Subject: Desktop soldering robot, 200 a year

Hello,

We supply soldering equipment to small electronics assemblers. Many of their boards carry heavy pins that one iron heats too slowly. We need a desktop soldering robot that brings two irons to one joint from opposite sides, each with its own solder wire.

Boards are up to 350 mm wide and 180 mm front to back, with parts up to 50 mm tall. Board and fixture weigh up to 8 kg. The fixtures use M4 screws on a 25 mm grid and two 5 mm pins. Operators must load at least 150 mm in front of the hot tips. The irons approach from any direction, 20 to 35 degrees off vertical. We need 600 mm/s in the plane and 400 mm/s vertically, with 2.5 kg of tooling on the vertical movement, and a return to the joint within 0.1 mm. Boards bow by up to 2 mm, and a tip may press with 4 N at most.

Wire is 0.6 to 1.0 mm thick, on 76 mm spools. Tips run at 450 °C. They must be cleaned without the operator, and changed without setting the wire again.

The bench gives 950 mm of width and 750 mm of depth, not counting screen and leads. Mass must stay under 90 kg. Operators need a screen that can be swung aside. There is a 230 V socket, from which you may draw 750 W, and air at 0.4 to 0.6 MPa in 6 mm tube. The rooms are dry, with flux fume and solder splashes.

The emergency stop must cut motion and heat even if one contact sticks. It must keep the program, and the head must not drop.

We would take 200 a year and can pay about €5,000 each. How you make it is up to you.

Regards

## Design

## What the boards and the bench ask

Front to back, the travel must cover the 180 mm board and then carry it 150 mm clear of the tips: 330 mm. I take 400. Across, the tips cover 350 mm and must also reach a cleaner beside the board. An 80 mm wide cleaner centred 240 mm from the middle leaves room for work 390 mm wide, so I take 500 mm of travel. Vertically, 80 mm lifts the tips over 50 mm parts and lowers them into the cleaner.

The head with its two feeders is 352 mm wide, so it sweeps 500 + 352 = 852 mm. Another 100 mm of travel would break the 950 mm limit.

## Board or gantry: which one moves

| Layout | At the brief's limits | Verdict |
|---|---|---|
| Table moves in Y under a fixed gantry | about 11.5 kg moves | chosen |
| Gantry moves over a fixed table | about 26 kg moves; 62 N gives 2.4 m/s² instead of 5.4 | starts and stops less than half as fast |
| X beam on one column | same beam held at one end: 16 times the sag | sways against a 0.1 mm target |

The beam's top and bottom walls alone give I = 2 × 4 × 29 × 51.5² = 615,000 mm⁴. An estimated 12.5 kg carriage at the middle of 740 mm bends it by 123 × 740³ / (48 × 69,000 × 615,000) = 0.024 mm. On one column that becomes 0.4 mm.

The base is as long as Y travel plus fixture: 400 + 165 = 565 mm. A fixture 270 mm long would make the machine about 763 mm deep, so the table lies with its long side across.

## Belts, and what each axis pushes

A 10 mm lead screw needs 3,600 rpm for 600 mm/s, which means servos. A 20-tooth, 3 mm pitch pulley needs 600 rpm, which a stepper manages. The price decides for belts and open-loop steppers. X, Y and Z share one design of idler, tensioner and clamp.

I count on half the holding torque when running.

| Axis | Running force or torque | Need |
|---|---|---|
| Y | 0.6 N m / 9.55 mm = 62.8 N, taken as 62 N | 11.5 kg at 5.4 m/s²: full speed in 33 mm |
| X | 62 N | 12.5 kg at 5 m/s²: full speed in 36 mm |
| Z, 16 teeth | 0.4 N m / 7.64 mm = 52 N | about 41 N of weight, less the balance spring |
| R, geared 3:1 | 0.6 N m | 2.5 kg at 80 mm = 0.016 kg m²: 360 °/s in 0.17 s |
| Feed, geared 2:1 | 0.33 N m / 15 mm = 22 N | pulls the wire |

The balance spring takes an estimated 7 N with the slide up and 21 N with it down. At the top, 52 − 34 = 18 N is left to accelerate. Since a belt runs back, a spring-applied 1 N m brake sits on the Z motor. It holds 1 / 0.00764 = 131 N against 41 N.

Each long axis has two rails and four blocks. The carriage's weight acts at most 120 mm ahead of the X rails, which are 64 mm apart: 123 × 120 / 64 = 230 N, or 115 N a block. Blocks of this size carry kilonewtons.

## Keeping two tips on one joint

Both irons hang on one slotted arc centred on the joint, so tilting an iron does not move its aim. Two dowels per iron run in the slot, which allows 18 to 43 degrees. One hollow shaft turns the arc ±180 degrees. Two separate heads would need a second Z axis and a second R axis, and the price rules them out.

The shaft's bearings are 23 mm apart and the tips about 314 mm below the lower one. Play of 0.01 mm at the bearings would become 0.14 mm at the tips. So the pair is preloaded: the inner sleeve is 17.94 mm long, the outer one 18.

Each iron slides 4 mm on its own small rail. At 35 degrees that is 4 × cos 35° = 3.3 mm of height.

## Wire, tips and dross

A knurled roller feeds the wire against a ball bearing, whose gap a screw sets. The wire guide is fixed to the iron's holder, not to the iron. With one thumb screw eased, the iron draws out upward and returns against its collar, so the wire keeps its aim.

The cleaner has an air jet and brass wool. The last 8 mm of the Z stroke dip the tips into the wool.

## Making 200 a year

A cast base would need patterns and a lot of milling. Extrusion gives long profiles with slots, grooves and screw ports, leaving saw cuts and holes. On the channel and the beam, the rail seats, their shoulders and the holes for rails and motor are milled in one set-up.

| Pieces | Material | Process |
|---|---|---|
| Base sides, console, Y channel, columns, beam and its cover | 6063-T6 | extruded, sawn, drilled |
| Saddle, head plate, Z slide, R housing, table, end plates | 6061-T6 | milled from plate |
| Cross members, tensioners, head spacers, arc hub | 6061-T6 | flat bar, sawn, drilled |
| Decks, hood, head and column caps, Y cover strip, motor cover, rear panel | DC01, 1.5 and 2 mm | laser-cut, folded where needed, coated |
| Floor plate | S235, 4 mm | laser-cut, zinc plated |
| R shaft, idler pins | 42CrMo4 | turned, nickel plated |
| Iron barrels, tip sleeves, bearing sleeves | stainless 303 | turned |
| Feed rollers | stainless 420 | turned, knurled, rim hardened |
| Feed gears, pinions | brass, stainless 303 | turned, hobbed |
| Gear covers | PA12 | printed from powder |

The 4 mm floor weighs 599 × 744 × 4 mm³ × 7.85 g/cm³ = 14 kg, and two 25 × 40 mm cross members stiffen it. A 10 mm floor would add 21 kg and bring the machine to 99 kg.

Rails, motors, brake, belts, heater cartridges, supplies, drivers, controller, computer, monitor and arm are bought.

## Leads, air and the stop

The head's leads climb inside the left column and run through a 29-link chain. Each iron has its own lead, looped for the Z stroke and half a turn each way.

Drives and heaters have separate 24 V rails. Each of the stop button's two contacts opens one relay in each rail, so one stuck contact leaves the other to cut both. Computer and monitor run from a 12 V supply that stays live.

## Building and servicing

The floor, sides and electrics come first, then the complete Y unit, console, decks and table. The left column stands next, the beam goes on its dowels, and the right column slides along the base's slots to set X square to Y. Head, irons, chain and screen follow. A floor hatch opens to the Y motor, a rear cover to the X motor. The dross box slides out from under its cover.

## Check against the brief

| Target | Verdict |
|---|---|
| Two irons on one joint, own wire each | met for aim and wire, with two irons and two feeders; the tips' points stand 0.2 mm apart at 20 degrees and 1.3 mm at 35, so whether they straddle the heavy pins is open until the buyer gives the pins' thickness; thicker ones need other tips |
| Board 350 × 180 mm | met: 390 mm passes the cleaner; tips reach 108 mm ahead of the table's centre |
| Parts 50 mm tall | met: 65 mm under the raised tips, board on 15 mm posts |
| Loading 150 mm ahead of the tips | met: 201 mm |
| Fixture grid and pins | met: all 60 grid places are free, as the table's own screws stand 50 mm apart, midway between the grid's rows |
| 8 kg, 2.5 kg, 600 and 400 mm/s | to be tested; the forces suffice if half the holding torque is left at speed |
| Return within 0.1 mm | to be tested on flat boards; missed on a 2 mm bow, where a tip slides 1.4 mm at 35 degrees |
| Any direction, 20 to 35 degrees | met: ±180, 18 to 43 |
| 2 mm bow | met: 3.3 mm at 35 degrees |
| 4 N a tip | to be tested; estimate 2.5 to 3 N |
| Wire 0.6 to 1.0 mm, 76 mm spools | met: the gap needs 0.2 mm either way and has 1 mm, the guides are bored 1.6 mm, and the spool clears the feeder plate by 6 mm |
| 450 °C | to be tested |
| Cleaning, tip change | met; at 35 degrees and full stroke the irons span 2 × (24.9 × tan 35° + 3 / cos 35°) = 42.2 mm at the top of the cleaner's cover, so its mouth is 46 mm wide; one of 42 mm would catch them |
| 950 × 750 mm | met: 852 × 658 |
| Under 90 kg | met: 78 kg, estimated |
| Screen swings aside | met; it has to be out to the right before the carriage moves, and a guard for that is missed |
| 230 V, 750 W | to be tested with all motors and heaters on |
| Air supply | met: fittings for 6 mm tube, regulator for 1 MPa against 0.6 |
| Fume and splashes | to be tested |
| Stop cuts both rails, keeps program, head held | to be tested; relays, 12 V supply and brake are laid out for it |
| €5,000 | not costed, and quotes for bought and made pieces must be added up before release; belts, steppers, shared pieces and extrusions serve it |

I accept these weak spots, except where I name a change:

- No axis has an encoder, so a lost step shows only at the next homing. Homing can't prevent that, only limit how many joints it spoils; how often the robot must home for that has to be worked out.
- A screen left in front of the right column stands in the way of the right feeder, and no switch reports it. A hand could be crushed between them, so switches on the arm's wall hinge and on the screen's swivel must keep the X motor stopped until the screen is out to the right. How they mount on the bought arm, at which angles they switch, and whether they open the stop's loop or the X driver's supply alone has to be worked out.
- Nothing in the model keeps hands away from the moving table and head or the hot tips. A risk assessment must settle which guard or light curtain does so, before release.
- The wire gap has no spring and must be set for each wire size.
- Wipers, bearing shields and covers are the only seals against flux.
- As a cushion gives, its tip also slides sideways, 2 × tan 35° = 1.4 mm for a 2 mm bow at 35 degrees. Z must therefore stop when the cushions begin to give, which takes a switch on each iron; how slowly the tips must land for that has to be tested, and it costs time at every joint. Where the switch sits beside the cushion, and how its cores join the iron's lead, has to be worked out.
- The balance spring's hooks see an estimated 880 MPa. Their fatigue life is still to be calculated from the wire's strength and the yearly strokes; if it falls short, the spring needs thicker wire, and more coils to keep its rate.
- The inner bearing sleeve is faced for each spindle.

The model below still lacks the switches on the screen's arm and on the irons, and the guard or light curtain. I won't release it without them.

design.py (build123d, millimetres) builds the pieces and their assembly, and ends with product, the parts list, where each made piece names the folder of its shop programs. Its other words: bodies: what moves as one, the first standing still; joins: how the copies of a body hold; joints: a tree, each at 0 in the pose drawn; stops: copies that meet at the end of a range; loops: pins that close a linkage; couples: gears, screws, belts and cables; springs: their two ends; cables: drawn only; order: each copy with the way it comes from, and how far; show: about six seconds of the product at work; carries: the load of its use; yearly: how many are made in a year; spec: the ratings, loads, sizes and flows of such a product; drives: what moves each axis; tools: tool points with their payload. Part 1 of 5:

FILE: design.py
"""Desktop soldering robot with two irons: table Y, carriage X, slide Z, shaft R and two wire feeders.
+x runs to the machine's rear, +y to its left, z up."""
import math
from collections import defaultdict, namedtuple

from build123d import *


# ---------------------------------------------------------------- standards
PITCH = {2: 0.4, 3: 0.5, 4: 0.7, 5: 0.8, 6: 1, 8: 1.25}  # ISO metric, coarse
CLEAR = {2: 2.4, 3: 3.4, 4: 4.5, 5: 5.5, 6: 6.6, 8: 9}  # ISO 273, medium
RECESS = {3: 6.2, 4: 7.8, 5: 9.5, 6: 11}  # counterbores for ISO 4762 heads
KEY = {2: 1.5, 3: 2.5, 4: 3, 5: 4, 6: 5}
CLINCH = {3: (4.2, 6.3, 1.5), 4: (5.4, 7.9, 2), 5: (6.4, 8.7, 2)}  # self-clinching nuts: hole, body, height
LEAD_IN, TAG_T, TOOTHED_T, WASHER_T = 0.5, 1, 0.5, 0.8  # chamfers; ring terminals; DIN 6798 and ISO 7089 washers
K5, N7, DOWEL_GRIP = 0.006, 0.008, 0.02  # interference of shafts in ball bearings, of their seats, and of dowel holes
SLIP, RING_SLIP = 0.03, 0.01  # play of hand-assembled fits, and of bearing rings that stand still
THIN, THICK = 1.5, 2  # sheet steel; bends have an inside radius of one thickness
PX, NX, PY, NY, PZ, NZ = (1, 0, 0), (-1, 0, 0), (0, 1, 0), (0, -1, 0), (0, 0, 1), (0, 0, -1)
BOTH = (-1, 1)
CUT = Mode.SUBTRACT


def grid(firsts, seconds):
    return [(a, b) for a in firsts for b in seconds]


def pair(half, middle=0):
    return [middle - half, middle + half]


def row(count, pitch, middle=0):
    return [middle + pitch * (k - (count - 1) / 2) for k in range(count)]


def polar(r, degrees, centre=(0, 0)):
    return centre[0] + r * math.cos(math.radians(degrees)), centre[1] + r * math.sin(math.radians(degrees))


# ---------------------------------------------------------------- base and console
BASE_L, BASE_HALF, BASE_Z, BASE_H = 565, 380, 15, 105
SIDE_T, SIDE_WALL = 30, 4
SIDE_SLOTS = pair(33.5, BASE_H / 2)
SLOT_OPEN, SLOT_W, SLOT_LIP, SLOT_DEEP = 6.2, 11, 3, 9.2  # profile slot 6
SIDE_PORTS = [(6, 7), (5, 98)]
DECK_Z, DECK_GROOVE, DECK_W, DECK_Y = 115.5, 2.8, 279, 214  # the grooves keep 0.5 of play once coated
DECK_SCREWS, DECK_SCREW_DROP, DECK_HOLE = pair(90), 12, 11
FLOOR_T, FLOOR_FRONT, FLOOR_HALF = 4, -34, 372
CROSS_X, CROSS_W, CROSS_H = (125, 470), 25, 40
CROSS_HALF = BASE_HALF - SIDE_T
FOOT_Y, FOOT_D = pair(315), 40
FLOOR_SIDE_X, FLOOR_SIDE_IN = row(4, 170, BASE_L / 2), 19
FLOOR_CONSOLE = grid([-22], row(3, 320))
CONSOLE = [(0, 0), (0, BASE_H), (-23, BASE_H), (-71, 80), (-74, 65), (-54, 49), (-48, 0)]
CONSOLE_PORTS = [(-24, 99), (-6, 82), (-66, 70), (-6, 28), (-42, 7)]
CONSOLE_WALL, CONSOLE_RIB = 3, 6.5
CONTROLS_Y, STOP_AT, CONTROLS_DOWN = row(6, 69, -101.5), 1, 29
BUTTON_HOLE, STOP_HOLE, AIR_HOLE = 19.2, 22.3, 12.2  # 19, 22 and 12 mm panel cut-outs
UPPER_SOCKET_Y, LOWER_SOCKET_Y = 320, 220
INLET_AT, INLET_CUT = (-296, 62), (47.5, 27.5)  # IEC 60320 C14 module, snap-in
AIR_AT, FAN_AT, FAN_PITCH, PANEL_EARTH = (-332, 32), (-160, 64), 50, (-255, 40)  # fan and earth screw
VENTS = grid(row(16, 10, 225), [60])

# ---------------------------------------------------------------- bought guides, motors and belts
Guide = namedtuple("Guide", "w h waist pitch screw sink top gap block_w block_l steel_l along across deep")
GUIDE_15 = Guide(15, 15, 11, 60, 4, 5.3, 28, 4.3, 34, 61.4, 39.4, 26, 26, 5)
GUIDE_15_LOW = Guide(15, 10, 12.6, 40, 3, 4.5, 16, 4, 32, 42.1, 26.7, 20, 25, 4)
GUIDE_12_LOW = Guide(12, 8, 10, 25, 3, 4.5, 13, 3, 27, 34.7, 21.7, 15, 20, 3.5)
Motor = namedtuple("Motor", "side length pitch tapped pilot shaft reach")
AXIS_MOTOR = Motor(56.4, 56, 47.14, False, 38.1, 8, 21)  # NEMA 23
Z_MOTOR = AXIS_MOTOR._replace(length=45, reach=48)  # its shaft runs on into the brake
R_MOTOR = Motor(42.3, 40, 31, True, 22, 5, 24)  # NEMA 17
FEED_MOTOR = Motor(50, 40, 41, True, 36, 6.35, 25)
Belt = namedtuple("Belt", "pitch width back land tooth")
HTD3, GT2 = Belt(3, 15, 0.8, 0.38, 1.15), Belt(2, 6, 0.38, 0.25, 0.7)
PULLEY_TEETH, PULLEY_HUB, PULLEY_RIM, PULLEY_OFF = 20, 7.5, 1.2, 2.5
PULLEY_R = PULLEY_TEETH * HTD3.pitch / math.tau
IDLER_W = HTD3.width + 1.3 + 2 * PULLEY_RIM
IDLER_OFF = PULLEY_OFF + PULLEY_HUB  # this and the next two from the motor's face
BELT_OFF, CLAMP_OFF = IDLER_OFF + IDLER_W / 2, 33
IDLER_D, IDLER_RIM_D, IDLER_BORE = 16, 24, 9
PIN_D, PIN_COLLAR = 8, 6.8
TENSIONER_T, TENSIONER_W, TENSIONER_BACK, TENSIONER_FRONT, TENSIONER_SCREWS, TENSION_PLAY = 10, 20, 20, 36, (18, 30), 2
TENSION_SLACK = 7  # the idler goes so far inward to let the belt over the flanges
SHOULDER_W, SHOULDER_H = 2.5, 1.5  # milled edges that the X and Y rails are pushed against
CLAMP_L, CLAMP_T, CLAMP_H, CLAMP_TOP_SCREWS, CLAMP_JAW_SCREWS, CLAMP_JAW_DROP, JAW_T = 37, 6, 22, pair(13), pair(6), 3, 6
JAW_FACE = HTD3.back + HTD3.land - 0.15  # squeezes the belt between its teeth
JAW_GROOVES, JAW_GROOVE_W, JAW_GROOVE_DEEP, JAW_STEP = row(12, HTD3.pitch), 2, 1.3, 5.8
CLAMP_Y = -PULLEY_R - HTD3.back
CLAMP_SCREWS = grid(CLAMP_TOP_SCREWS, [CLAMP_Y - CLAMP_T / 2])
Bearing = namedtuple("Bearing", "bore split outside width")
B685, B688, B695, B6801 = Bearing(5, 6.9, 11, 5), Bearing(8, 10.6, 16, 5), Bearing(5, 7.6, 13, 4), Bearing(12, 14.9, 21, 5)
SENSOR_EARS, TERMINAL_EARS, BUFFER_D, BUFFER_L, END_T = pair(9), pair(13.5), 15, 18, 10
FLAG_W, FLAG_HOLES, VANE_L, VANE_Z, HOME_LEAD = 8, (5, 15), 20, 7, 1  # a vane shades its switch so far before the limit, and can run on through it
Flag = namedtuple("Flag", "length reach")
SHORT_FLAG, LONG_FLAG = Flag(VANE_L, -30), Flag(52, 22)

# ---------------------------------------------------------------- Y axis: x along the travel, z from the rails' seat
Y_TRAVEL, Y_SEAT, Y_AT = 400, 93, -178.5
WEB, CHANNEL_HALF, CHANNEL_W = 6, BASE_L / 2 - END_T, 74
CHANNEL_FOOT, CHANNEL_FOOT_T = BASE_Z + CROSS_H - Y_SEAT, 5
CHANNEL_BOLTS_Y = pair(85)
CHANNEL_BOLTS = grid([x - BASE_L / 2 for x in CROSS_X], CHANNEL_BOLTS_Y)
Y_RAIL_L, Y_RAILS, Y_BLOCKS, Y_PULLEY = 540, pair(50), pair(32), 238.5
HATCH_AT, HATCH_W, HATCH_SCREWS = (BASE_L / 2 + Y_PULLEY, 0), 62, grid([0], pair(40))  # under the motor
Y_PORTS, Y_WIRE_HOLE, WEB_GROMMET = grid(pair(67), [-7]), (-266.5, -13), (7, 4, WEB)
Y_BUFFER, Y_FLAG = (20, 31), (22, 5)
Y_SENSOR = (Y_FLAG[0] - Y_TRAVEL / 2 + HOME_LEAD, Y_FLAG[1] + SHORT_FLAG.reach)
CONSOLE_TIES = grid(pair(24), [4])
STRIP_HALF, STRIP_TOP, STRIP_SIDE, STRIP_END, STRIP_SCREWS = 80, 45, 9, 17.5, grid(pair(50), [34])
CARRIER_L, CARRIER_W, CARRIER_T = 104, 210, 6
RISER_Y, RISER_W, RISER_H, RISER_SCREWS = 96, 15, 20, pair(25)  # the screws stand midway between the rows of the table's grid
TABLE_L, TABLE_W, TABLE_T, FIXTURE_L, FIXTURE_T = 145, 270, 8, 165, 5
TABLE_GRID, TABLE_DOWELS = grid(row(6, 25), row(10, 25)), [(0, -125), (25, 125)]  # the fixture goes on one way only
FIXTURE_SCREWS = grid(pair(12.5), pair(112.5))
SPARE_POSTS = grid(pair(66), row(5, 50))
WORK_L, WORK_W, WORK_POSTS, POST_H, BOARD_T = 126, 220, [*grid(pair(52), [-104]), *grid((-52, 36), [104])], 15, 1.6

# ---------------------------------------------------------------- gantry; X axis: x to the left, y down, z forward from the rails' seat
COLUMN_X, COLUMN_W, COLUMN_T, COLUMN_WALL, COLUMN_FACE, GANTRY_TOP = 505, 90, 30, 4, 5, 580
COLUMN_H = GANTRY_TOP - THICK - BASE_Z
COLUMN_FOOT, COLUMN_PORTS = grid(pair(29), SIDE_SLOTS), grid(pair(21), [0])
LOOM_HOLE, LOOM_Z, GROMMET_HOLE, OVAL_HOLE, OVAL_BORE, OVAL_L = 24, BASE_H / 2, 20, 18, 14, 14
X_TRAVEL, X_SEAT, X_HEIGHT, X_AT = 500, 494, 526, 240
BEAM_HALF, BEAM_TOP, BEAM_BOTTOM, BEAM_BACK, BEAM_LIP, BEAM_CHIN, BEAM_WALL = BASE_HALF - END_T, X_HEIGHT - GANTRY_TOP, 53, -56, 33, 14, 4
BEAM_PORTS, BEAM_HIDDEN_PORT, END_TAPS = [(-44, -8), (-43, -48), (43, -48)], (44, -8), [(-45, 20), (43, 20)]
END_DOWELS, END_DOWEL_PLAY = [(-28, -15), (25, 2)], (SLIP, 0.2)  # locate the beam on the columns
X_RAIL_L, X_RAILS, X_BLOCKS, X_MOTOR_AT, X_IDLER_AT = 630, pair(32), pair(40), 339, -336
X_WINDOW, X_WIRE_HOLE, END_WIRE_HOLE, END_WIRE_D = 31, (358, 33), (37, -23), 12
MOTOR_COVER_SCREWS, MOTOR_COVER_L, MOTOR_COVER_H = grid(pair(14, -7), pair(44)), 76, 14
FACE_FLAT, FACE_EDGE, FACE_Z, FACE_T, FACE_SCREWS = 22, 39, 37.5, 2.5, pair(15)
SADDLE_L, SADDLE_W, SADDLE_T = 122, 98, 15
SPACER_L, SPACER_T, SPACER_Y, SPACER_SCREWS = 100, 8, pair(44), pair(40)
SPACER_DOWELS, HEAD_DOWEL, HEAD_DOWEL_IN = pair(16), (4, 40), 5  # from the saddle through the spacers into the head
SADDLE_TOP, SADDLE_RELIEF = GUIDE_15_LOW.top + SADDLE_T, CLAMP_OFF - WEB - GUIDE_15_LOW.top
X_BUFFER, X_BUFFER_POST, X_FLAG_X = (-30, 23), 38, 38
X_SENSOR = (X_TRAVEL / 2 + X_FLAG_X + LONG_FLAG.length - HOME_LEAD, LONG_FLAG.reach)
LINK_PITCH, LINK_W, LINK_H, LINK_PAD, LINK_TURN = 30, 52, 22, 2, 36
CHAIN_X, CHAIN_START, CHAIN_LOWER, CHAIN_UPPER, CHAIN_LYING, CHAIN_SCREWS = 522, 335, 14, 11, 13, grid([LINK_PITCH / 2], pair(7))
CHAIN_RISE = LINK_PITCH * sum(math.sin(math.radians(a)) for a in range(0, 180, LINK_TURN))

# ---------------------------------------------------------------- head; Z axis: x up from the rail's middle, y to the left, z forward from its seat
Z_TRAVEL, Z_SEAT, Z_MIDDLE = 80, 422, 560
HEAD_HALF, HEAD_BOTTOM, HEAD_SEAM, HEAD_TOP, BACK_T, Z_WEB = 62, -120, 62, 184.5, 10, 7
HOOD_FRONT, HOOD_REAR, CAP_FRONT, CAP_REAR, CAP_STEP, HEAD_PLATE_T = 70.5, -13, 72.5, -53, 93, 6
SPACER_H = X_SEAT - SADDLE_TOP - Z_SEAT - BACK_T
HEAD_BOLTS = grid([X_HEIGHT - Z_MIDDLE - y for y in SPACER_Y], SPACER_SCREWS)
HEAD_DOWELS = grid([X_HEIGHT - Z_MIDDLE - y for y in SPACER_Y], SPACER_DOWELS)
Z_RAIL_L, Z_RAIL_Y, Z_BLOCKS, Z_BELT_Y, Z_MOTOR_AT, Z_IDLER_AT, Z_CLAMP_AT = 190, -9.5, (13, 56), 32, 140, -49, 71
Z_TEETH = 16
Z_MOTOR_Y = Z_BELT_Y - PULLEY_R * (1 - Z_TEETH / PULLEY_TEETH)  # the clamped run lies along the rail
Z_CENTRES = math.dist((Z_IDLER_AT, Z_BELT_Y), (Z_MOTOR_AT, Z_MOTOR_Y))
SLIDE_X, SLIDE_Y, SLIDE_T = (-9, 80), (-26.5, 18), 10
SLIDE_TOP = GUIDE_15_LOW.top + SLIDE_T
ARM_SCREWS, ARM_T, Z_FLAG = grid((56, 75), [9]), 3, (59, -3)
Z_SENSOR = (Z_FLAG[0] + SHORT_FLAG.length - HOME_LEAD, Z_FLAG[1] + SHORT_FLAG.reach)
STOP_X, STOP_Y, STOP_W, STOP_H, STOP_SCREWS, Z_BUFFER, Z_BUFFER_POST = 101, -9, 42, 35, pair(12), (-21, 21), 10
SPRING_Y, SPRING_Z, SPRING_PINS, SPRING_D, SPRING_WIRE = -46.5, 20, (38, 178), 14, 1.2
SPRING_L = SPRING_PINS[1] - SPRING_PINS[0] - 4
BRAKE_POSTS, BRAKE_POST, BRAKE_PLATE_T = [(104, 52), (177, 52), (177, 8)], 25, 4
BRAKE_PLATE = [(98, 40), (122, 2), (183, 2), (183, 58), (98, 58)]
BRAKE_D, BRAKE_L, BRAKE_DISC, BRAKE_HUB, BRAKE_SCREWS = 56, 29, (40.5, 5), (14, 10), [polar(24, a) for a in (90, 210, 330)]
BRAKE_Z = BRAKE_POST + BRAKE_PLATE_T
KEY_W, KEY_L, KEY_DEEP, KEY_AT = 2, 8, 1.2, Z_WEB + BRAKE_Z + BRAKE_HUB[1] / 2  # DIN 6885 A, from the motor's face
HOOD_SCREWS, SIDE_SCREWS, EDGE_SCREW_Z, BOTTOM_SCREWS = (-90, 0), (72, 155), -3.5, pair(45)
CAP_FRONT_SCREWS, CAP_REAR_SCREWS = (72, 170), (102, 170)
HEAD_LOOM, SIDE_LOOM, SIDE_LOOM_D, HEAD_TERMINALS = (156, -20), (164, 35), 18, (124, -17)
BRACKET_Y, BRACKET_W, BRACKET_REACH, BRACKET_DROP, BRACKET_SCREWS = -10, 40, 68, 46, grid([-34], pair(7))

# ---------------------------------------------------------------- R axis: z up from the housing's underside
R_OUT, R_TEETH, R_BELT_TEETH, R_CENTRES = 48, (20, 60), 82, 39.95
R_BACK, R_FRONT, R_TOWER, R_HIGH, R_SHELF, R_BORE = R_OUT - SLIDE_TOP, -21, 18, 30, 6, 17.5
R_NIP = 0.3  # the upper outer ring stands proud of the housing, so that the retainer clamps both outer rings
R_TOP = R_HIGH - R_NIP
R_SCREWS = grid(pair(13.5), pair(4, R_HIGH / 2))
SHAFT_D, SHAFT_BORE, SHAFT_BELOW, SHAFT_ABOVE, SHAFT_THREAD, SHAFT_FLAT = 14, 7, 163, 43, 8, 0.6
SPIGOT_D, SHAFT_END = 12, SHAFT_BELOW + 6.5  # the hub sits between a shoulder and two nuts M12 x 1
RING_D, RING_H, VANE_R = 14.5, 5, 15
SEAT_LIP, R_SLEEVE_D, R_SLEEVE_BORE = 2, B6801.outside - 0.1, 18
R_SLEEVE_L = R_HIGH - SEAT_LIP - 2 * B6801.width
R_PLAY, R_PRELOAD = 0.04, 0.02  # the bearings' axial play on the shaft, gauged for each spindle, and how far the nuts draw them past it
R_INNER_L = R_SLEEVE_L - R_PLAY - R_PRELOAD
RETAINER_BACK, RETAINER_BORE, RETAINER_SCREWS = 6, 18.5, [(-15, 0), *grid([0], pair(14.5))]
HUB_CLIP, CLIP_REACH, CLIP_FOOT, CLIP_BAND, IRON_LEAD = (-14, 6), 10, 2, 1.2, 6.5
HUB_Z, HUB_H, HUB_W, HUB_SCREWS, HUB_SET = 148, 22, 30, pair(9), pair(5, 11)
ARC_X, ARC_T, ARC_R, ARC_W, ARC_SPAN, ARC_SLOT, ARC_PINS = -39, 6, 128, 20, 52, (13.5, 47.5), pair(4.5, 90)  # the irons tilt from 18 to 43 degrees

# ---------------------------------------------------------------- iron: z along it from the joint, x away from the arc
IRON_TILT, CUSHION, IRON_MID = 30, 4, 100
MOUNT_T, MOUNT_W, MOUNT_LUG, MOUNT_REACH, MOUNT_SCREWS, CUSHION_RAIL = 6, 30, 6, -9, pair(7), 40
MOUNT_PINS = [polar(ARC_R, a) for a in ARC_PINS]  # they run in the arc's slot and keep the iron aimed at the joint
CUSHION_SEAT = ARC_X + MOUNT_T
HOLDER_BACK, HOLDER_FRONT, HOLDER_W, HOLDER_H = CUSHION_SEAT + GUIDE_12_LOW.top, 12, 30, 28
CUSHION_X, CUSHION_L, CUSHION_D, CUSHION_WIRE = -14, 18, 6, 0.4
BARREL_D, BARREL_Z, BARREL_NECK, BARREL_THREAD, BARREL_BORE, BARREL_SET = 14, (52, 128), 10, 10, 6.1, 122
COLLAR_D, COLLAR_Z = 16, IRON_MID + HOLDER_H / 2  # the iron draws out upward for a new tip, and goes back against its collar
SOCKET_D, SOCKET_Z, BARREL_HOLLOW = 11, 100, 60
SLEEVE_Z, SLEEVE_NUT, SLEEVE_NUT_L, SLEEVE_LIP, SLEEVE_MOUTH, SLEEVE_BORE = (45, 60), 13, 12, 3, 6.2, 9
TIP_Z, TIP_D, TIP_POINT_D, TIP_CONE, HEATER_D, HEATER_L = 2, 6, 1.2, 12, 4, 18  # cartridge: tip, heater and stem are one
STEM_WALL, STEM_FLANGE, STEM_TOP = 0.25, 8.5, 112  # only the stem's cool flange touches barrel and sleeve
NEEDLE_LEAN, NEEDLE_GRIP, NEEDLE_Z, NEEDLE_D, WIRE_BORE, NEEDLE_CONE = 45, 72, (7, 88), 4, 1.6, 10
TUBE_D, TUBE_PITCH, TUBE_GRIP = 2.5, 0.45, 6  # the PTFE wire tube screws into M2.5 at each end
SWIVEL_D, SWIVEL_BACK, LINK_T, LINK_WIDTH, LINK_PIVOT = 10, 7, 4, 10, (-12, IRON_MID)
SWIVEL_AT = polar(NEEDLE_GRIP, 90 - NEEDLE_LEAN)
LINK_L = math.dist(LINK_PIVOT, SWIVEL_AT)

# ---------------------------------------------------------------- feeder: x up the shelf, z square to it, y from the rollers' face
FEEDER_AT, FEEDER_TILT = (349, 604), 26
SHELF_L, SHELF_Y, SHELF_T, SHELF_SCREWS, SHELF_PLATE_SCREWS, SHELF_LEAD = 176, (-51, 57), 6, (45, 85, 125), (70, 100), (116, -16)
FEEDER = [(10, 0), (120, 0), (120, 80), (39, 80), (39, 60, 5.5), (10, 60)]
FEEDER_T, FEED_MOTOR_AT, FEED_TEETH, FEED_MODULE, FEED_ANGLE = 12, (35, 26), (29, 58), 1, 20  # gears
ROLLER_AT = polar(sum(FEED_TEETH) * FEED_MODULE / 2, FEED_ANGLE, FEED_MOTOR_AT)
ROLLER_D, ROLLER_W, ROLLER_BOSS, ROLLER_COLLAR, ROLLER_SHAFT, WIRE_Y = 30, 8, (16, 5), 10.4, 25, -8
WIRE_GAP = 0.65  # set for 0.8 wire, which the knurl's teeth enter by 0.15
WIRE_Z = ROLLER_AT[1] + ROLLER_D / 2 + WIRE_GAP / 2
PINCH_AT = (ROLLER_AT[0], WIRE_Z + WIRE_GAP / 2 + B695.outside / 2)
GEAR_W, GEAR_HUB_D, GEAR_HUB_L, GEAR_GAP, BACKLASH = 5, 16, 7, 1, 0.1
PINCH_L, PINCH_Z, PINCH_T, PINCH_SCREWS, SHIM_T = 34, (-6, 8), 6, pair(11.5), 0.5
BAR_X, BAR_L, BAR_Z, BAR_T, BAR_SCREWS, BAR_SET_Y, FITTING_H = 78, 76, 77, 6, pair(32), -3.5, 15
GUIDES_X, GUIDE_L, GUIDE_Z, GUIDE_SCREWS, GUIDE_TUBES, GUIDE_TUBE_L = (48, 108), 16, (-4.5, 15.5), grid(pair(4), [10]), (66, 98), 30
INLET_TUBE_L, INLET_FLARE = 20, 3.2  # clear of a 76 mm spool
SWITCH_AT, SWITCH_SCREWS, SHELF_TERMINALS = (106, 34), pair(4.75), (84, -8)
GEAR_COVER_H, GEAR_COVER_WALL, GEAR_COVER_SCREWS = 17, 1.6, [(114, 6), (27, 54)]
SPOOL_X, SPOOL_D, SPOOL_L, SPOOL_FOOT, LATCH_L, LATCH_OFF = 164, 13, 88, 22, 19, 2.5

# ---------------------------------------------------------------- monitor and arm (bought)
ARM_X, ARM_Z, ARM_OUT, ARM_L, ARM_ANGLE = 510, 427, 22, 190, 209
WALL_SCREWS = grid(pair(21.5), (24, 117))
COLUMN_CLIP, COLUMN_CLIP_Z = (9.6, 12), 569.5
SCREEN_ANGLE, SCREEN_ROLL, KNUCKLE_L, FORK_L, FORK_RISE = 43, 1.5, 31, 42, 11
VESA_T, VESA_BOSS, VESA = 5, 19, grid(pair(50), pair(50))  # VESA MIS-D 100
SCREEN_W, SCREEN_Z, SCREEN_T, SCREEN_BULGE = 482, (-104, 205), 11, 40
MOUSE_AT, MOUSE_ANGLE = (96, -281), 22
MOUSE = [(-52, 5, 5), (-48, 14, 14), (-38, 24, 26), (-20, 30, 34), (0, 29, 35), (20, 28, 30), (38, 25, 21), (48, 17, 14), (52, 7, 9)]

# ---------------------------------------------------------------- electrics and air on the floor plate
DRIVERS, DRIVER_EARS = grid(row(6, 48, 295), [-278]), grid([0], pair(55))
SUPPLIES, SUPPLY_SCREWS = grid([300], pair(115)), grid(pair(75), pair(25))
SMALL_SUPPLY, SMALL_SUPPLY_SCREWS = (270, 0), grid(pair(40), [0])
DUCTS, DUCT_SCREWS = grid([297], pair(195)), grid(pair(120), [0])
COMPUTER, COMPUTER_EARS = (222, 280), grid(pair(74), pair(40))
CONTROLLER, CONTROLLER_EARS = (382, 280), grid(pair(62), pair(35))
HEATER_BOARDS, HEATER_BOARD = grid([58], (150, 250)), (80, 64)
STOP_BOARD_AT, STOP_BOARD, BOARD_INSET, BOARD_POST, BOARD_HOLE = (62, -205), (160, 96), 4.5, 10, 3.2
HEATER_SOCKETS = {"supply": (-33, -10), "iron": (33, 0), "controller": (-14, 26)}  # first pins, from the board's middle
STOP_SOCKETS = {"drive supply": (69, 8), "heater supply": (69, 32), "drivers": (-56, 8), "heater 1": (-72, 31), "heater 2": (-54, 31), "button": (8, -41), "controller": (-60, -41)}
SOCKET_PEGS, PEG_D = grid(pair(6.2), [-6]), 3  # Mega-Fit header
REGULATOR, VALVE, AIR_EARS = (512, -245), (525, 150), [(-12, -26), (12, 26)]
TERMINALS, TERMINAL_SCREWS, EARTH_STUD, HEATER_TERMINALS, IRON_EARTH = (505, -310), grid([0], pair(16.5)), (525, -290), grid((84, 104), [200]), (64, 200)
DROSS_AT, DROSS_W, DROSS_H, DROSS_JET, DROSS_LOCK, DROSS_TUBE_X = (Z_SEAT - R_OUT - 5, X_AT), 80, 65, 56, (27, 35), 280
DROSS_FOOT, DROSS_SCREWS, DROSS_MOUTH, WOOL_D, WOOL_H = 26, grid([-56], pair(14)), ((-30, 12), pair(23)), 70, 50


# ================================================================ features
def at_x(x, spots):
    return [(x, y, z) for y, z in spots]


def at_y(y, spots):
    return [(x, y, z) for x, z in spots]


def at_z(z, spots):
    return [(x, y, z) for x, y in spots]


def about(centres, spots):
    return [(a + u, b + v) for a, b in centres for u, v in spots]


def mirrored(half):
    """An outline from its half on the positive side of the first coordinate."""
    return [*half, *[(-p[0], *p[1:]) for p in reversed(half)]]


def block(xs, ys, zs, mode=Mode.ADD):
    with Locations((sum(xs) / 2, sum(ys) / 2, sum(zs) / 2)):
        Box(abs(xs[1] - xs[0]), abs(ys[1] - ys[0]), abs(zs[1] - zs[0]), mode=mode)


def rods(points, way, d, length, mode=Mode.ADD):
    add([Solid.make_cylinder(d / 2, length, Plane(p, z_dir=way)) for p in points], mode=mode)


def holes(points, way, d, depth):
    rods(points, way, d, depth, CUT)


def outline(corners, radius=0):
    """A sketch through corners (u, v) or (u, v, radius)."""
    with BuildSketch() as sketch:
        ring = [c[:2] for c in corners]
        area = sum(a[0] * b[1] - a[1] * b[0] for a, b in zip(ring, ring[1:] + ring[:1]))
        Polygon(*(ring if area > 0 else ring[::-1]), align=None)
        rounds = defaultdict(list)
        for c in corners:
            rounds[c[2] if len(c) > 2 else radius].append(c[:2])
        for r, spots in rounds.items():
            if r:
                fillet([v for v in sketch.vertices() if any(math.dist((v.X, v.Y), s) < 1e-6 for s in spots)], r)
    return sketch.sketch


def oblong(us, vs, radius=0):
    return outline([(us[0], vs[0]), (us[1], vs[0]), (us[1], vs[1]), (us[0], vs[1])], radius)


def slots(centres, between, width, angle=0):
    with BuildSketch() as sketch:
        with Locations(*centres):
            SlotCenterToCenter(between, width, rotation=angle)
    return sketch.sketch


def along_x(sketch, xs, mode=Mode.ADD):
    """Extrudes a sketch in (y, z)."""
    extrude(Plane.YZ.offset(xs[0]) * sketch, xs[1] - xs[0], dir=PX, mode=mode)


def along_y(sketch, ys, mode=Mode.ADD):
    """Extrudes a sketch in (x, z)."""
    extrude(Plane.XZ.offset(-ys[0]) * sketch, ys[1] - ys[0], dir=PY, mode=mode)


def along_z(sketch, zs, mode=Mode.ADD):
    """Extrudes a sketch in (x, y)."""
    extrude(Plane.XY.offset(zs[0]) * sketch, zs[1] - zs[0], dir=PZ, mode=mode)


def turned(profile, points=((0, 0, 0),), way=PZ, mode=Mode.ADD):
    """Revolves a profile of (diameter, length) about an axis through each point."""
    solid = Solid.revolve(Face(Wire.make_polygon([(d / 2, 0, z) for d, z in profile])), 360, Axis.Z)
    add([solid.moved(Plane(p, z_dir=way).location) for p in points], mode=mode)


def tapped(points, way, m, depth):
    """Blind threads, with the tap drill three pitches deeper."""
    core, end = m - PITCH[m], depth + 3 * PITCH[m]
    turned([(0, 0), (m, 0), (m, depth), (core, depth), (core, end), (0, end + 0.3 * core)], points, way, CUT)


def counterbored(points, way, m, depth, sink):
    holes(points, way, CLEAR[m], depth)
    holes(points, way, RECESS[m], sink)


def countersunk(points, way, m, depth):
    head = 2.24 * m  # ISO 10642
    turned([(0, 0), (head, 0), (CLEAR[m], (head - CLEAR[m]) / 2), (CLEAR[m], depth), (0, depth)], points, way, CUT)


def seat(point, way, d, depth):
    """A bore with its lead-in."""
    turned([(0, 0), (d + 2 * LEAD_IN, 0), (d, LEAD_IN), (d, depth), (0, depth)], [point], way, CUT)


def hexagon(flats, zs, mode=Mode.ADD):
    along_z(outline([polar(flats / math.sqrt(3), a) for a in range(0, 360, 60)]), zs, mode)


def angle_section(corner, leg_u, leg_v, t):
    """Sheet bent square: the outside corner, and the signed lengths of its legs."""
    (u, v), su, sv = corner, math.copysign(t, leg_u), math.copysign(t, leg_v)
    return outline([(u, v, 2 * t), (u + leg_u, v), (u + leg_u, v + sv), (u + su, v + sv, t), (u + su, v + leg_v), (u, v + leg_v)])


def channel_section(us, v, ends, t):
    """Sheet bent to a U: the outsides of its legs, the outside of its back, and where the legs end."""
    inner = v + math.copysign(t, ends[0] - v)
    return outline([(us[0], ends[0]), (us[0], v, 2 * t), (us[1], v, 2 * t), (us[1], ends[1]),
                    (us[1] - t, ends[1]), (us[1] - t, inner, t), (us[0] + t, inner, t), (us[0] + t, ends[0])])


def flutes(middles, width=2.4, depth=0.7):
    """Corners (along, depth) of the shallow grooves in a profile's face."""
    return [(m + u, d) for m in middles for u, d in ((-width / 2, 0), (-width / 4, depth), (width / 4, depth), (width / 2, 0))]


def rail_holes(guide, length):
    return row(int((length - 12) // guide.pitch) + 1, guide.pitch)


def block_holes(guide, centres):
    return about(centres, grid(pair(guide.along / 2), pair(guide.across / 2)))


def motor_holes(motor, centre=(0, 0)):
    return about([centre], grid(pair(motor.pitch / 2), pair(motor.pitch / 2)))


def sensor_holes(centre):
    return about([centre], grid(SENSOR_EARS, [0]))


def board_holes(size):
    return grid(pair(size[0] / 2 - BOARD_INSET), pair(size[1] / 2 - BOARD_INSET))


def tension_slots(idler_x, y):
    """The slots in which the idler's block is drawn tight."""
    x, stroke = idler_x + (TENSION_SLACK - TENSION_PLAY) / 2, TENSION_SLACK + TENSION_PLAY
    first, last = TENSIONER_SCREWS
    return slots([(x, y)], stroke, PIN_COLLAR + 0.7), slots([(x + (first + last) / 2, y)], stroke + last - first, CLEAR[4])


def rail_shoulders(guide, rails, rough):
    """Corners of the edges outside a pair of rails; as extruded, each goes on under its rail as a pad that is milled away."""
    edge = rails[1] + guide.w / 2
    inner = edge - guide.w * rough
    half = [(inner, 0), (inner, SHOULDER_H), (edge + SHOULDER_W, SHOULDER_H, 0.5), (edge + SHOULDER_W, 0, 0.5)]
    return mirrored(half)[len(half):] + half


def drive_holes(motor, idler_x, y, depth):
    """NEMA 23 face, and the idler's slots."""
    holes([(*motor, 0)], NZ, AXIS_MOTOR.pilot + 0.1, depth)
    holes(at_z(0, motor_holes(AXIS_MOTOR, motor)), NZ, 4, depth)
    for sketch in tension_slots(idler_x, y):
        along_z(sketch, (-depth, 0), CUT)


def console_face(side, down, y):
    """A place on the console's skin, so far down from the start of that side; z points outward."""
    a, b = (Vector(p[0], y, p[1]) for p in CONSOLE[side:side + 2])
    run = (b - a).normalized()
    return Plane(a + run * down, x_dir=run, z_dir=(run.Z, 0, -run.X))


CONTROLS = [console_face(2, CONTROLS_DOWN, y) for y in CONTROLS_Y]
SOCKETS = [console_face(3, 7.5, UPPER_SOCKET_Y), console_face(5, 16, LOWER_SOCKET_Y)]


def on_column(spots):
    """Places in the beam's section as (x, z) of a column."""
    return [(X_SEAT - z - COLUMN_X, X_HEIGHT - y - BASE_Z) for y, z in spots]


def shelf_screws():
    """Where the shelf's edge holes meet a side plate, as (x, z) of the head."""
    spots = [polar(u, 90 - FEEDER_TILT, polar(SHELF_T / 2, -FEEDER_TILT, FEEDER_AT)) for u in SHELF_SCREWS]
    return [(z - Z_MIDDLE, Z_SEAT - x) for x, z in spots]


def rear_screws():
    return [(s * (BASE_HALF - y), BASE_Z + z) for s in BOTH for y, z in SIDE_PORTS]


def rear_deck_screws():
    return [(s * DECK_Y + y, DECK_Z - DECK_SCREW_DROP) for s in BOTH for y in DECK_SCREWS]


# ================================================================ base
def base_side(left):
    def tee(middle, lip, deep):
        o, w = SLOT_OPEN / 2, SLOT_W / 2
        return [(middle + u, d, 0.5) for u, d in ((-o, 0), (-o, lip), (-w, lip), (-w, deep), (w, deep), (w, lip), (o, lip), (o, 0))]

    groove, inner = DECK_Z - BASE_Z, SIDE_T - SIDE_WALL
    face = [*tee(SIDE_SLOTS[0], SLOT_LIP, SLOT_DEEP), *flutes(row(8, 6.5, BASE_H / 2)), *tee(SIDE_SLOTS[1], SLOT_LIP, SLOT_DEEP)]
    section = [(0, 0, 1.5), *[(p[1], p[0], *p[2:]) for p in face], (0, BASE_H, 1.5), *[(u, BASE_H - d, r) for u, d, r in tee(SIDE_T / 2, 2, 6)],
               (SIDE_T, BASE_H, 0.5), (SIDE_T, groove + DECK_GROOVE), (inner, groove + DECK_GROOVE), (inner, groove), (SIDE_T, groove), (SIDE_T, 0, 0.5)]
    with BuildPart() as side:
        along_x(outline(section), (0, BASE_L))
        along_x(outline([(12, 6), (inner, 6), (inner, 96), (12, 96), (12, 77.5), (3.5, 77.5), (3.5, 27.5), (12, 27.5)], 2), (0, BASE_L), CUT)
        holes(at_y(0, grid(CROSS_X, SIDE_SLOTS[:1])), PY, 9, SIDE_T / 2)
        holes(at_y(SIDE_T, grid(CROSS_X, SIDE_SLOTS[:1])), NY, CLEAR[5], SIDE_WALL)
        holes(at_z(0, grid(FLOOR_SIDE_X, [FLOOR_SIDE_IN])), PZ, 4, 7)
        tapped(at_x(BASE_L, SIDE_PORTS), NX, 4, 10)
        if left:
            holes([(COLUMN_X, 0, LOOM_Z)], PY, LOOM_HOLE, SIDE_T)
            mirror(about=Plane.XZ, mode=Mode.REPLACE)
    return side.part


def make_right_side():
    return base_side(False)


def make_left_side():
    return base_side(True)


def make_cross_member():
    with BuildPart() as bar:
        block(pair(CROSS_W / 2), pair(CROSS_HALF), (0, CROSS_H))
        for s in BOTH:
            tapped([(0, s * CROSS_HALF, SIDE_SLOTS[0])], (0, -s, 0), 5, 14)
        tapped(at_z(0, grid([0], FOOT_Y)), PZ, 8, 20)
        tapped(at_z(CROSS_H, grid([0], CHANNEL_BOLTS_Y)), NZ, 6, 13)
    return bar.part


def make_floor_plate():
    with BuildPart() as plate:
        along_z(oblong((FLOOR_FRONT, BASE_L), pair(FLOOR_HALF), 3), (-FLOOR_T, 0))
        through = {8: grid(CROSS_X, FOOT_Y), 3: about([SMALL_SUPPLY], SMALL_SUPPLY_SCREWS),
                   4: grid(FLOOR_SIDE_X, pair(BASE_HALF - FLOOR_SIDE_IN)) + FLOOR_CONSOLE + about(SUPPLIES, SUPPLY_SCREWS)}
        threads = {4: about(DRIVERS, DRIVER_EARS) + about(DUCTS, DUCT_SCREWS) + about([COMPUTER], COMPUTER_EARS)
                   + about([CONTROLLER], CONTROLLER_EARS) + about([REGULATOR, VALVE], AIR_EARS) + about([HATCH_AT], HATCH_SCREWS) + [EARTH_STUD, IRON_EARTH],
                   3: about(HEATER_BOARDS, board_holes(HEATER_BOARD)) + about([STOP_BOARD_AT], board_holes(STOP_BOARD[::-1])) + about([TERMINALS], TERMINAL_SCREWS)
                   + about(HEATER_TERMINALS, grid([0], TERMINAL_EARS))}
        for m, spots in through.items():
            holes(at_z(0, spots), NZ, CLEAR[m], FLOOR_T)
        for m, spots in threads.items():
            holes(at_z(0, spots), NZ, m, FLOOR_T)
        along_z(oblong(pair(HATCH_W / 2, HATCH_AT[0]), pair(HATCH_W / 2), 3), (-FLOOR_T, 0), CUT)
        holes(at_z(0, [REGULATOR]), NZ, 9, FLOOR_T)  # the filter's drain
    return plate.part


def make_floor_hatch():
    with BuildPart() as hatch:
        along_z(oblong(pair(HATCH_W / 2 + 6), pair(HATCH_W / 2 + 17), 4), (-THICK, 0))
        holes(at_z(0, HATCH_SCREWS), NZ, CLEAR[4], THICK)
    return hatch.part


def make_console():
    with BuildSketch() as section:
        add(outline([(*CONSOLE[0], 1), (*CONSOLE[1], 1), *CONSOLE[2:]], 4))
        add(offset(outline(CONSOLE), -CONSOLE_WALL, kind=Kind.INTERSECTION, mode=Mode.PRIVATE), mode=CUT)
        with Locations(*CONSOLE_PORTS):  # screw ports
            Circle(4.6)
        with Locations(*[(p.X, p.Z) for p in (place.origin - place.z_dir * 6.5 for place in SOCKETS)]):  # for the sockets' threads
            Circle(6)
        add(oblong(pair(5, FLOOR_CONSOLE[0][0]), (1, CONSOLE_RIB), 1))  # for the floor's screws
        add(oblong((-4, 1), (CONSOLE_PORTS[3][1] + 5, CONSOLE_PORTS[1][1] - 5)), mode=CUT)  # open to the base
    with BuildPart() as console:
        along_y(section.sketch, pair(BASE_HALF))
        for s in BOTH:
            tapped(at_y(s * BASE_HALF, CONSOLE_PORTS), (0, -s, 0), 4, 10)
        for k, place in enumerate(CONTROLS):
            holes([place.origin], -place.z_dir, STOP_HOLE if k == STOP_AT else BUTTON_HOLE, CONSOLE_WALL + 1)
        for place in SOCKETS:
            holes([place.origin], -place.z_dir, 8, 16)  # M8 x 1
        holes(at_x(0, [(y, z + Y_SEAT - BASE_Z) for y, z in CONSOLE_TIES]), NX, 4, 12)
        holes(at_z(0, FLOOR_CONSOLE), PZ, 4, CONSOLE_RIB)
    return console.part


def make_console_cheek():
    with BuildPart() as cheek:
        along_y(outline([(*CONSOLE[0], 1), (*CONSOLE[1], 1), *CONSOLE[2:]], 4), pair(THICK / 2))
        holes(at_y(-THICK / 2, CONSOLE_PORTS), PY, CLEAR[4], THICK)
    return cheek.part


def deck_sheet(openings):
    with BuildPart() as deck:
        along_z(outline([(0.3, -DECK_W / 2, 3), (BASE_L - 4 * THICK, -DECK_W / 2), (BASE_L - 4 * THICK, DECK_W / 2), (0.3, DECK_W / 2, 3)]), (0, THICK))
        along_y(angle_section((BASE_L, THICK), -20, -22, THICK), pair(DECK_W / 2 - 6))
        holes(at_x(BASE_L, grid(DECK_SCREWS, [-DECK_SCREW_DROP])), NX, CLINCH[4][0], THICK)
        holes([(BASE_L, 0, -DECK_SCREW_DROP)], NX, 4, THICK)  # clinched earth stud
        for spot, d in openings:
            holes([(*spot, 0)], PZ, d, THICK)
    return deck.part


def make_right_deck():
    return deck_sheet([((REGULATOR[0], REGULATOR[1] + DECK_Y), DECK_HOLE)])  # over the regulator's screw


def make_left_deck():
    y = DROSS_AT[1] - DECK_Y
    return deck_sheet([((DROSS_TUBE_X, y), DECK_HOLE), *[(spot, CLINCH[4][0]) for spot in about([(DROSS_AT[0], y)], DROSS_SCREWS)]])


def make_rear_panel():
    with BuildPart() as panel:
        along_x(oblong(pair(BASE_HALF), (BASE_Z, BASE_Z + BASE_H), 1.5), (0, THIN))
        holes(at_x(0, rear_screws() + rear_deck_screws() + [PANEL_EARTH] + about([FAN_AT], grid(pair(FAN_PITCH / 2), pair(FAN_PITCH / 2)))), PX, CLEAR[4], THIN)
        holes([(0, *AIR_AT)], PX, AIR_HOLE, THIN)
        along_x(oblong(pair(INLET_CUT[0] / 2, INLET_AT[0]), pair(INLET_CUT[1] / 2, INLET_AT[1]), 1), (0, THIN), CUT)
        along_x(slots(VENTS, 45, 4, 90), (0, THIN), CUT)
        for y in row(7, 7):
            along_x(slots([(FAN_AT[0] + y, FAN_AT[1])], 2 * math.sqrt(26 ** 2 - y ** 2), 4, 90), (0, THIN), CUT)
    return panel.part


def make_dross_box():  # it slides out from under its cover to be emptied
    w, t = DROSS_W / 2, THICK
    bend, low = pair(w - 2 * t - 0.5), 2 * t + 0.5
    with BuildPart() as box:
        along_x(channel_section(pair(w), 0, (low, low), t), bend)
        along_y(channel_section(pair(w), 0, (low, low), t), bend)
        for s in BOTH:  # the walls meet at the corners
            block(pair(w - t - 0.2), (s * w, s * (w - t)), (low, DROSS_H))
            block((s * w, s * (w - t)), pair(w), (low, DROSS_H - t * (s < 0)))
        holes([(-w, 0, DROSS_JET)], PX, CLINCH[5][1] + 0.5, t)
        holes([(-w, *DROSS_LOCK)], PX, CLINCH[4][0], t)
    return box.part


def make_dross_cover():  # carries the jet, which blows away from the operator
    w, t, top = DROSS_W / 2, THICK, DROSS_H + 0.4 + THICK
    with BuildPart() as cover:
        along_y(outline([(-w - DROSS_FOOT, 0), (-w, 0, 2 * t), (-w, top - t, t), (w, top - t), (w, top), (-w - t, top, 2 * t), (-w - t, t, t), (-w - DROSS_FOOT, t)]), pair(w))
        along_z(oblong(*DROSS_MOUTH, 3), (top - t, top), CUT)
        holes(at_z(0, DROSS_SCREWS), PZ, CLEAR[4], t)
        holes([(-w, 0, DROSS_JET)], NX, CLINCH[5][0], t)
        holes([(-w, *DROSS_LOCK)], NX, CLEAR[4], t)
    return cover.part


# ================================================================ pieces that the three belt axes share
IDLER_OUTSIDE = [(IDLER_RIM_D, 0), (IDLER_RIM_D, PULLEY_RIM), (IDLER_D, PULLEY_RIM),
                 (IDLER_D, IDLER_W - PULLEY_RIM), (IDLER_RIM_D, IDLER_W - PULLEY_RIM), (IDLER_RIM_D, IDLER_W)]
PIN_TOP = IDLER_OFF + IDLER_W - 0.2  # the end screw clamps the inner rings and their sleeve
IDLER_SLEEVE_L = IDLER_W - 2 * B685.width
IDLER_PIN = [(PIN_D - 1, -TENSIONER_T), (PIN_D + 0.03, LEAD_IN - TENSIONER_T), (PIN_D + 0.03, 0), (PIN_COLLAR, 0), (PIN_COLLAR, IDLER_OFF),
             (B685.bore - RING_SLIP, IDLER_OFF), (B685.bore - RING_SLIP, PIN_TOP - 0.3), (B685.bore - 0.6, PIN_TOP)]


def make_idler():
    with BuildPart() as idler:
        turned([(IDLER_BORE, 0), *IDLER_OUTSIDE, (IDLER_BORE, IDLER_W)])
        seat((0, 0, 0), PZ, B685.outside - N7, B685.width)
        seat((0, 0, IDLER_W), NZ, B685.outside - N7, B685.width)
    return idler.part


def make_idler_pin():
    with BuildPart() as pin:
        turned([(0, -TENSIONER_T), *IDLER_PIN, (0, PIN_TOP)])
        tapped([(0, 0, PIN_TOP)], NZ, 3, 7)
    return pin.part


def make_idler_sleeve():
    return ring(B685.bore + 0.1, PIN_COLLAR, IDLER_SLEEVE_L)


def make_tensioner():
    with BuildPart() as tensioner:
        block((-TENSIONER_BACK, TENSIONER_FRONT), pair(TENSIONER_W / 2), (-TENSIONER_T, 0))
        seat((0, 0, 0), NZ, PIN_D, TENSIONER_T)
        holes(at_z(0, grid(TENSIONER_SCREWS, [0])), NZ, 4, TENSIONER_T)
        tapped([(-TENSIONER_BACK, 0, -TENSIONER_T / 2)], PX, 4, 11)
    return tensioner.part


def make_belt_clamp():
    with BuildPart() as clamp:
        block(pair(CLAMP_L / 2), (-CLAMP_T, 0), (-CLAMP_H, 0))
        tapped(at_z(0, grid(CLAMP_TOP_SCREWS, [-CLAMP_T / 2])), NZ, 3, 8)
        holes(at_y(0, grid(CLAMP_JAW_SCREWS, [-CLAMP_JAW_DROP])), NY, 3, CLAMP_T)
    return clamp.part


def jaw_relief():
    """Room for the belt."""
    return oblong(pair(CLAMP_L / 2 + 7), (-CLAMP_H - 7, -JAW_STEP), 5.5)


JAW_GROOVE_Z = (-CLAMP_H - 2, -JAW_STEP - 0.6)


def make_clamp_jaw():
    with BuildPart() as jaw:
        block(pair(CLAMP_L / 2), (0, JAW_T), (-CLAMP_H, 0))
        along_y(jaw_relief(), (0, JAW_FACE), CUT)
        along_y(slots(grid(JAW_GROOVES, [sum(JAW_GROOVE_Z) / 2]), JAW_GROOVE_Z[1] - JAW_GROOVE_Z[0], JAW_GROOVE_W, 90), (0, JAW_FACE + JAW_GROOVE_DEEP), CUT)
        holes(at_y(0, grid(CLAMP_JAW_SCREWS, [-CLAMP_JAW_DROP])), PY, CLEAR[3], JAW_T)
    return jaw.part


def flag(length, reach, drop):
    """A strip along the travel, with a vane bent down at its side."""
    side = math.copysign(1, reach)
    outside = reach + side * THIN / 2
    with BuildPart() as strip:
        block((0, length), pair(FLAG_W / 2), (0, THIN))
        along_x(angle_section((outside, THIN), -outside - side * FLAG_W / 2, -drop - THIN, THIN), (length - VANE_L, length))
        holes(at_z(0, grid(FLAG_HOLES, [0])), PZ, CLEAR[3], THIN)
    return strip.part


def make_short_flag():
    return flag(*SHORT_FLAG, SLIDE_TOP - VANE_Z)


def make_long_flag():
    return flag(*LONG_FLAG, SADDLE_TOP - VANE_Z)


# ================================================================ Y axis
def channel_profile(rough):
    w, foot, ledge, top = CHANNEL_W, CHANNEL_FOOT, DECK_Z - Y_SEAT, BASE_Z + BASE_H - Y_SEAT
    half = [(w - 4, 0, 1), (w - 4, top, 0.5), (w + 4.5, top, 0.5), (w + 4.5, ledge + DECK_GROOVE), (w, ledge + DECK_GROOVE), (w, ledge), (w + 4.5, ledge),
            (w + 4.5, ledge - 2.5, 0.5), (w, ledge - 2.5, 1), (w, foot + CHANNEL_FOOT_T, 2), (w + 19, foot + CHANNEL_FOOT_T, 1), (w + 19, foot, 0.5),
            (w - 4, foot, 1), (w - 4, -WEB - 11, 3), (w - 15, -WEB, 3)]
    with BuildPart() as profile:
        along_x(outline(mirrored(half) + rail_shoulders(GUIDE_15, Y_RAILS, rough)), pair(CHANNEL_HALF))
    return profile.part


def make_y_channel():
    with BuildPart() as channel:
        add(channel_profile(rough=False))
        holes(at_z(0, grid(rail_holes(GUIDE_15, Y_RAIL_L), Y_RAILS)), NZ, 4, WEB)
        drive_holes((Y_PULLEY, 0), -Y_PULLEY, 0, WEB)
        holes(at_z(0, sensor_holes(Y_SENSOR)), NZ, 3, WEB)
        holes([(*Y_WIRE_HOLE, 0)], NZ, WEB_GROMMET[0], WEB)
        holes(at_z(CHANNEL_FOOT, CHANNEL_BOLTS), PZ, CLEAR[6], CHANNEL_FOOT_T)
        for s in BOTH:
            tapped(at_x(s * CHANNEL_HALF, Y_PORTS), (-s, 0, 0), 5, 14)
    return channel.part


def make_y_end_plate():
    with BuildPart() as plate:
        along_x(oblong(pair(CHANNEL_W), (-18, STRIP_TOP - 2 * THIN)), (-END_T, 0))
        counterbored(at_x(-END_T, Y_PORTS), PX, 5, END_T, 6)
        counterbored([(-END_T, 0, -WEB - TENSIONER_T / 2)], PX, 4, END_T, 6)
        holes(at_x(-END_T, CONSOLE_TIES), PX, CLEAR[4], END_T)
        holes(at_x(-END_T, STRIP_SCREWS), PX, 3, END_T)
        holes([(-END_T, *Y_BUFFER)], PX, 4, END_T)
    return plate.part

def make_y_cover_strip():
    with BuildPart() as strip:
        along_x(channel_section(pair(STRIP_HALF), 0, (-STRIP_SIDE, -STRIP_SIDE), THIN), pair(BASE_L / 2 - 3))
        along_y(channel_section(pair(BASE_L / 2 + THIN), 0, (-STRIP_END, -STRIP_END), THIN), pair(STRIP_HALF - 4.5))
        holes(at_x(-BASE_L, [(y, z - STRIP_TOP) for y, z in STRIP_SCREWS]), PX, CLEAR[3], 2 * BASE_L)
    return strip.part


def make_table_carrier():
    with BuildPart() as carrier:
        along_z(oblong(pair(CARRIER_L / 2), pair(CARRIER_W / 2), 2), (0, CARRIER_T))
        holes(at_z(0, block_holes(GUIDE_15, grid(Y_BLOCKS, Y_RAILS))), PZ, CLEAR[4], CARRIER_T)
        holes(at_z(0, CLAMP_SCREWS), PZ, CLEAR[3], CARRIER_T)
        holes(at_z(0, about([Y_FLAG], grid(FLAG_HOLES, [0]))), PZ, 3, CARRIER_T)
        holes(at_z(0, grid(RISER_SCREWS, pair(RISER_Y))), PZ, 5, CARRIER_T)
    return carrier.part


def make_table_riser():
    with BuildPart() as riser:
        block(pair(CARRIER_L / 2), pair(RISER_W / 2), (0, RISER_H))
        holes(at_z(0, grid(RISER_SCREWS, [0])), PZ, CLEAR[5], RISER_H)
    return riser.part


def make_table():
    bolts = grid(RISER_SCREWS, pair(RISER_Y))
    with BuildPart() as table:
        along_z(oblong(pair(TABLE_L / 2), pair(TABLE_W / 2), 2), (0, TABLE_T))
        counterbored(at_z(TABLE_T, bolts), NZ, 5, TABLE_T, 5.2)
        holes(at_z(0, TABLE_GRID), PZ, 4, TABLE_T)
        for point in at_z(TABLE_T, TABLE_DOWELS):
            seat(point, NZ, 5 - DOWEL_GRIP, TABLE_T)
    return table.part


def make_fixture_plate():
    with BuildPart() as plate:
        along_z(oblong(pair(FIXTURE_L / 2), pair(TABLE_W / 2), 2), (0, FIXTURE_T))
        countersunk(at_z(FIXTURE_T, FIXTURE_SCREWS), NZ, 4, FIXTURE_T)
        holes(at_z(0, WORK_POSTS + SPARE_POSTS), PZ, 3, FIXTURE_T)
        for point in at_z(0, TABLE_DOWELS):
            seat(point, PZ, 5.1, FIXTURE_T)
    return plate.part


# ================================================================ gantry and X axis
def column(left):
    w, t = COLUMN_W / 2, COLUMN_T / 2
    ribs = flutes(row(3, 6, -29) + row(3, 6, 29), 2, 0.5)
    with BuildPart() as post:
        along_z(outline([(-w, -t, 2), *[(u, d - t) for u, d in ribs], (w, -t, 2), (w, t, 1), (-w, t, 1)]), (0, COLUMN_H))
        for xs in ((COLUMN_WALL - w, -22.5), pair(19.5), (22.5, w - COLUMN_WALL)):  # chambers
            along_z(oblong(xs, (COLUMN_FACE - t, t - COLUMN_WALL), 0.5), (0, COLUMN_H), CUT)
        rods(at_z(0, COLUMN_PORTS), PZ, 6.5, COLUMN_H)
        tapped(at_z(COLUMN_H, COLUMN_PORTS), NZ, 3, 8)
        holes(at_y(-t, COLUMN_FOOT), PY, RECESS[6], COLUMN_T - 2 * COLUMN_WALL)
        holes(at_y(t, COLUMN_FOOT), NY, CLEAR[6], COLUMN_WALL)
        countersunk(at_y(-t, on_column(BEAM_PORTS + END_TAPS)), PY, 4, COLUMN_T)
        for point, play in zip(at_y(t, on_column(END_DOWELS)), END_DOWEL_PLAY):
            seat(point, NY, 5 + play, COLUMN_WALL)
        if left:
            holes([(0, t, LOOM_Z)], NY, LOOM_HOLE, COLUMN_WALL)
            holes(at_y(t, on_column([END_WIRE_HOLE])), NY, END_WIRE_D, COLUMN_WALL)
            mirror(about=Plane.XZ, mode=Mode.REPLACE)
        else:
            holes(at_y(-t, about([(ARM_X - COLUMN_X, ARM_Z - BASE_Z)], WALL_SCREWS)), PY, 5, COLUMN_FACE)
            holes([(w, 0, COLUMN_CLIP_Z - BASE_Z)], NX, 4, COLUMN_WALL)
            holes(at_y(-t, on_column([(0, -WEB - TENSIONER_T / 2)])), PY, CLEAR[4], COLUMN_T)  # for the key of the belt's tension screw
    return post.part


def make_right_column():
    return column(False)


def make_left_column():
    return column(True)


def make_right_column_cap():
    with BuildPart() as cap:
        along_z(oblong(pair(COLUMN_W / 2), pair(COLUMN_T / 2), 2), (0, THICK))
        holes(at_z(0, COLUMN_PORTS), PZ, CLEAR[3], THICK)
    return cap.part


def make_left_column_cap():
    with BuildPart() as cap:
        add(make_right_column_cap())
        along_z(slots([(0, 0)], OVAL_L, OVAL_HOLE), (0, THICK), CUT)
    return cap.part


def motor_window():
    return oblong((X_MOTOR_AT - X_WINDOW, BASE_HALF), pair(X_WINDOW), 4.5)


def beam_profile(rough):
    top, low, back, w = BEAM_TOP, BEAM_BOTTOM, BEAM_BACK, BEAM_WALL
    ribs = flutes([-50, -44, -12, -6, 0, 14, 20])
    section = [(top, back, 2), *[(top + d, z) for z, d in ribs], (top, BEAM_LIP, 1), (top + 3, BEAM_LIP, 1), (top + 3, 0, 1),
               *rail_shoulders(GUIDE_15_LOW, X_RAILS, rough), (low - 3, 0, 1), (low - 3, BEAM_CHIN, 1), (low, BEAM_CHIN, 1), (low, back, 2)]
    room = [(top + w, back + 13), (top + w, -14), (-39, -14), (-39, -WEB), (39, -WEB), (39, -14), (low - w, -14), (low - w, back + 13),
            (38, back + 13), (38, back + w), (-38, back + w), (-38, back + 13)]
    with BuildPart() as profile:
        along_x(outline(section), pair(BEAM_HALF))
        along_x(outline(room, 2), pair(BEAM_HALF), CUT)
    return profile.part


def make_beam():
    top, back, w = BEAM_TOP, BEAM_BACK, BEAM_WALL
    with BuildPart() as beam:
        add(beam_profile(rough=False))
        holes(at_z(0, grid(rail_holes(GUIDE_15_LOW, X_RAIL_L), X_RAILS) + sensor_holes(X_SENSOR)), NZ, 3, WEB)
        drive_holes((X_MOTOR_AT, 0), X_IDLER_AT, 0, WEB)
        holes([(*X_WIRE_HOLE, 0)], NZ, WEB_GROMMET[0], WEB)
        along_z(motor_window(), (back, back + w), CUT)
        tapped(at_z(back, about([(X_MOTOR_AT, 0)], MOTOR_COVER_SCREWS)), PZ, 3, 6)
        holes([(CHAIN_START - u, top, X_SEAT - CHAIN_X + v) for u, v in CHAIN_SCREWS], PY, 4, w)
        for s in BOTH:
            tapped(at_x(s * BEAM_HALF, [*BEAM_PORTS, BEAM_HIDDEN_PORT]), (-s, 0, 0), 4, 12)
    return beam.part
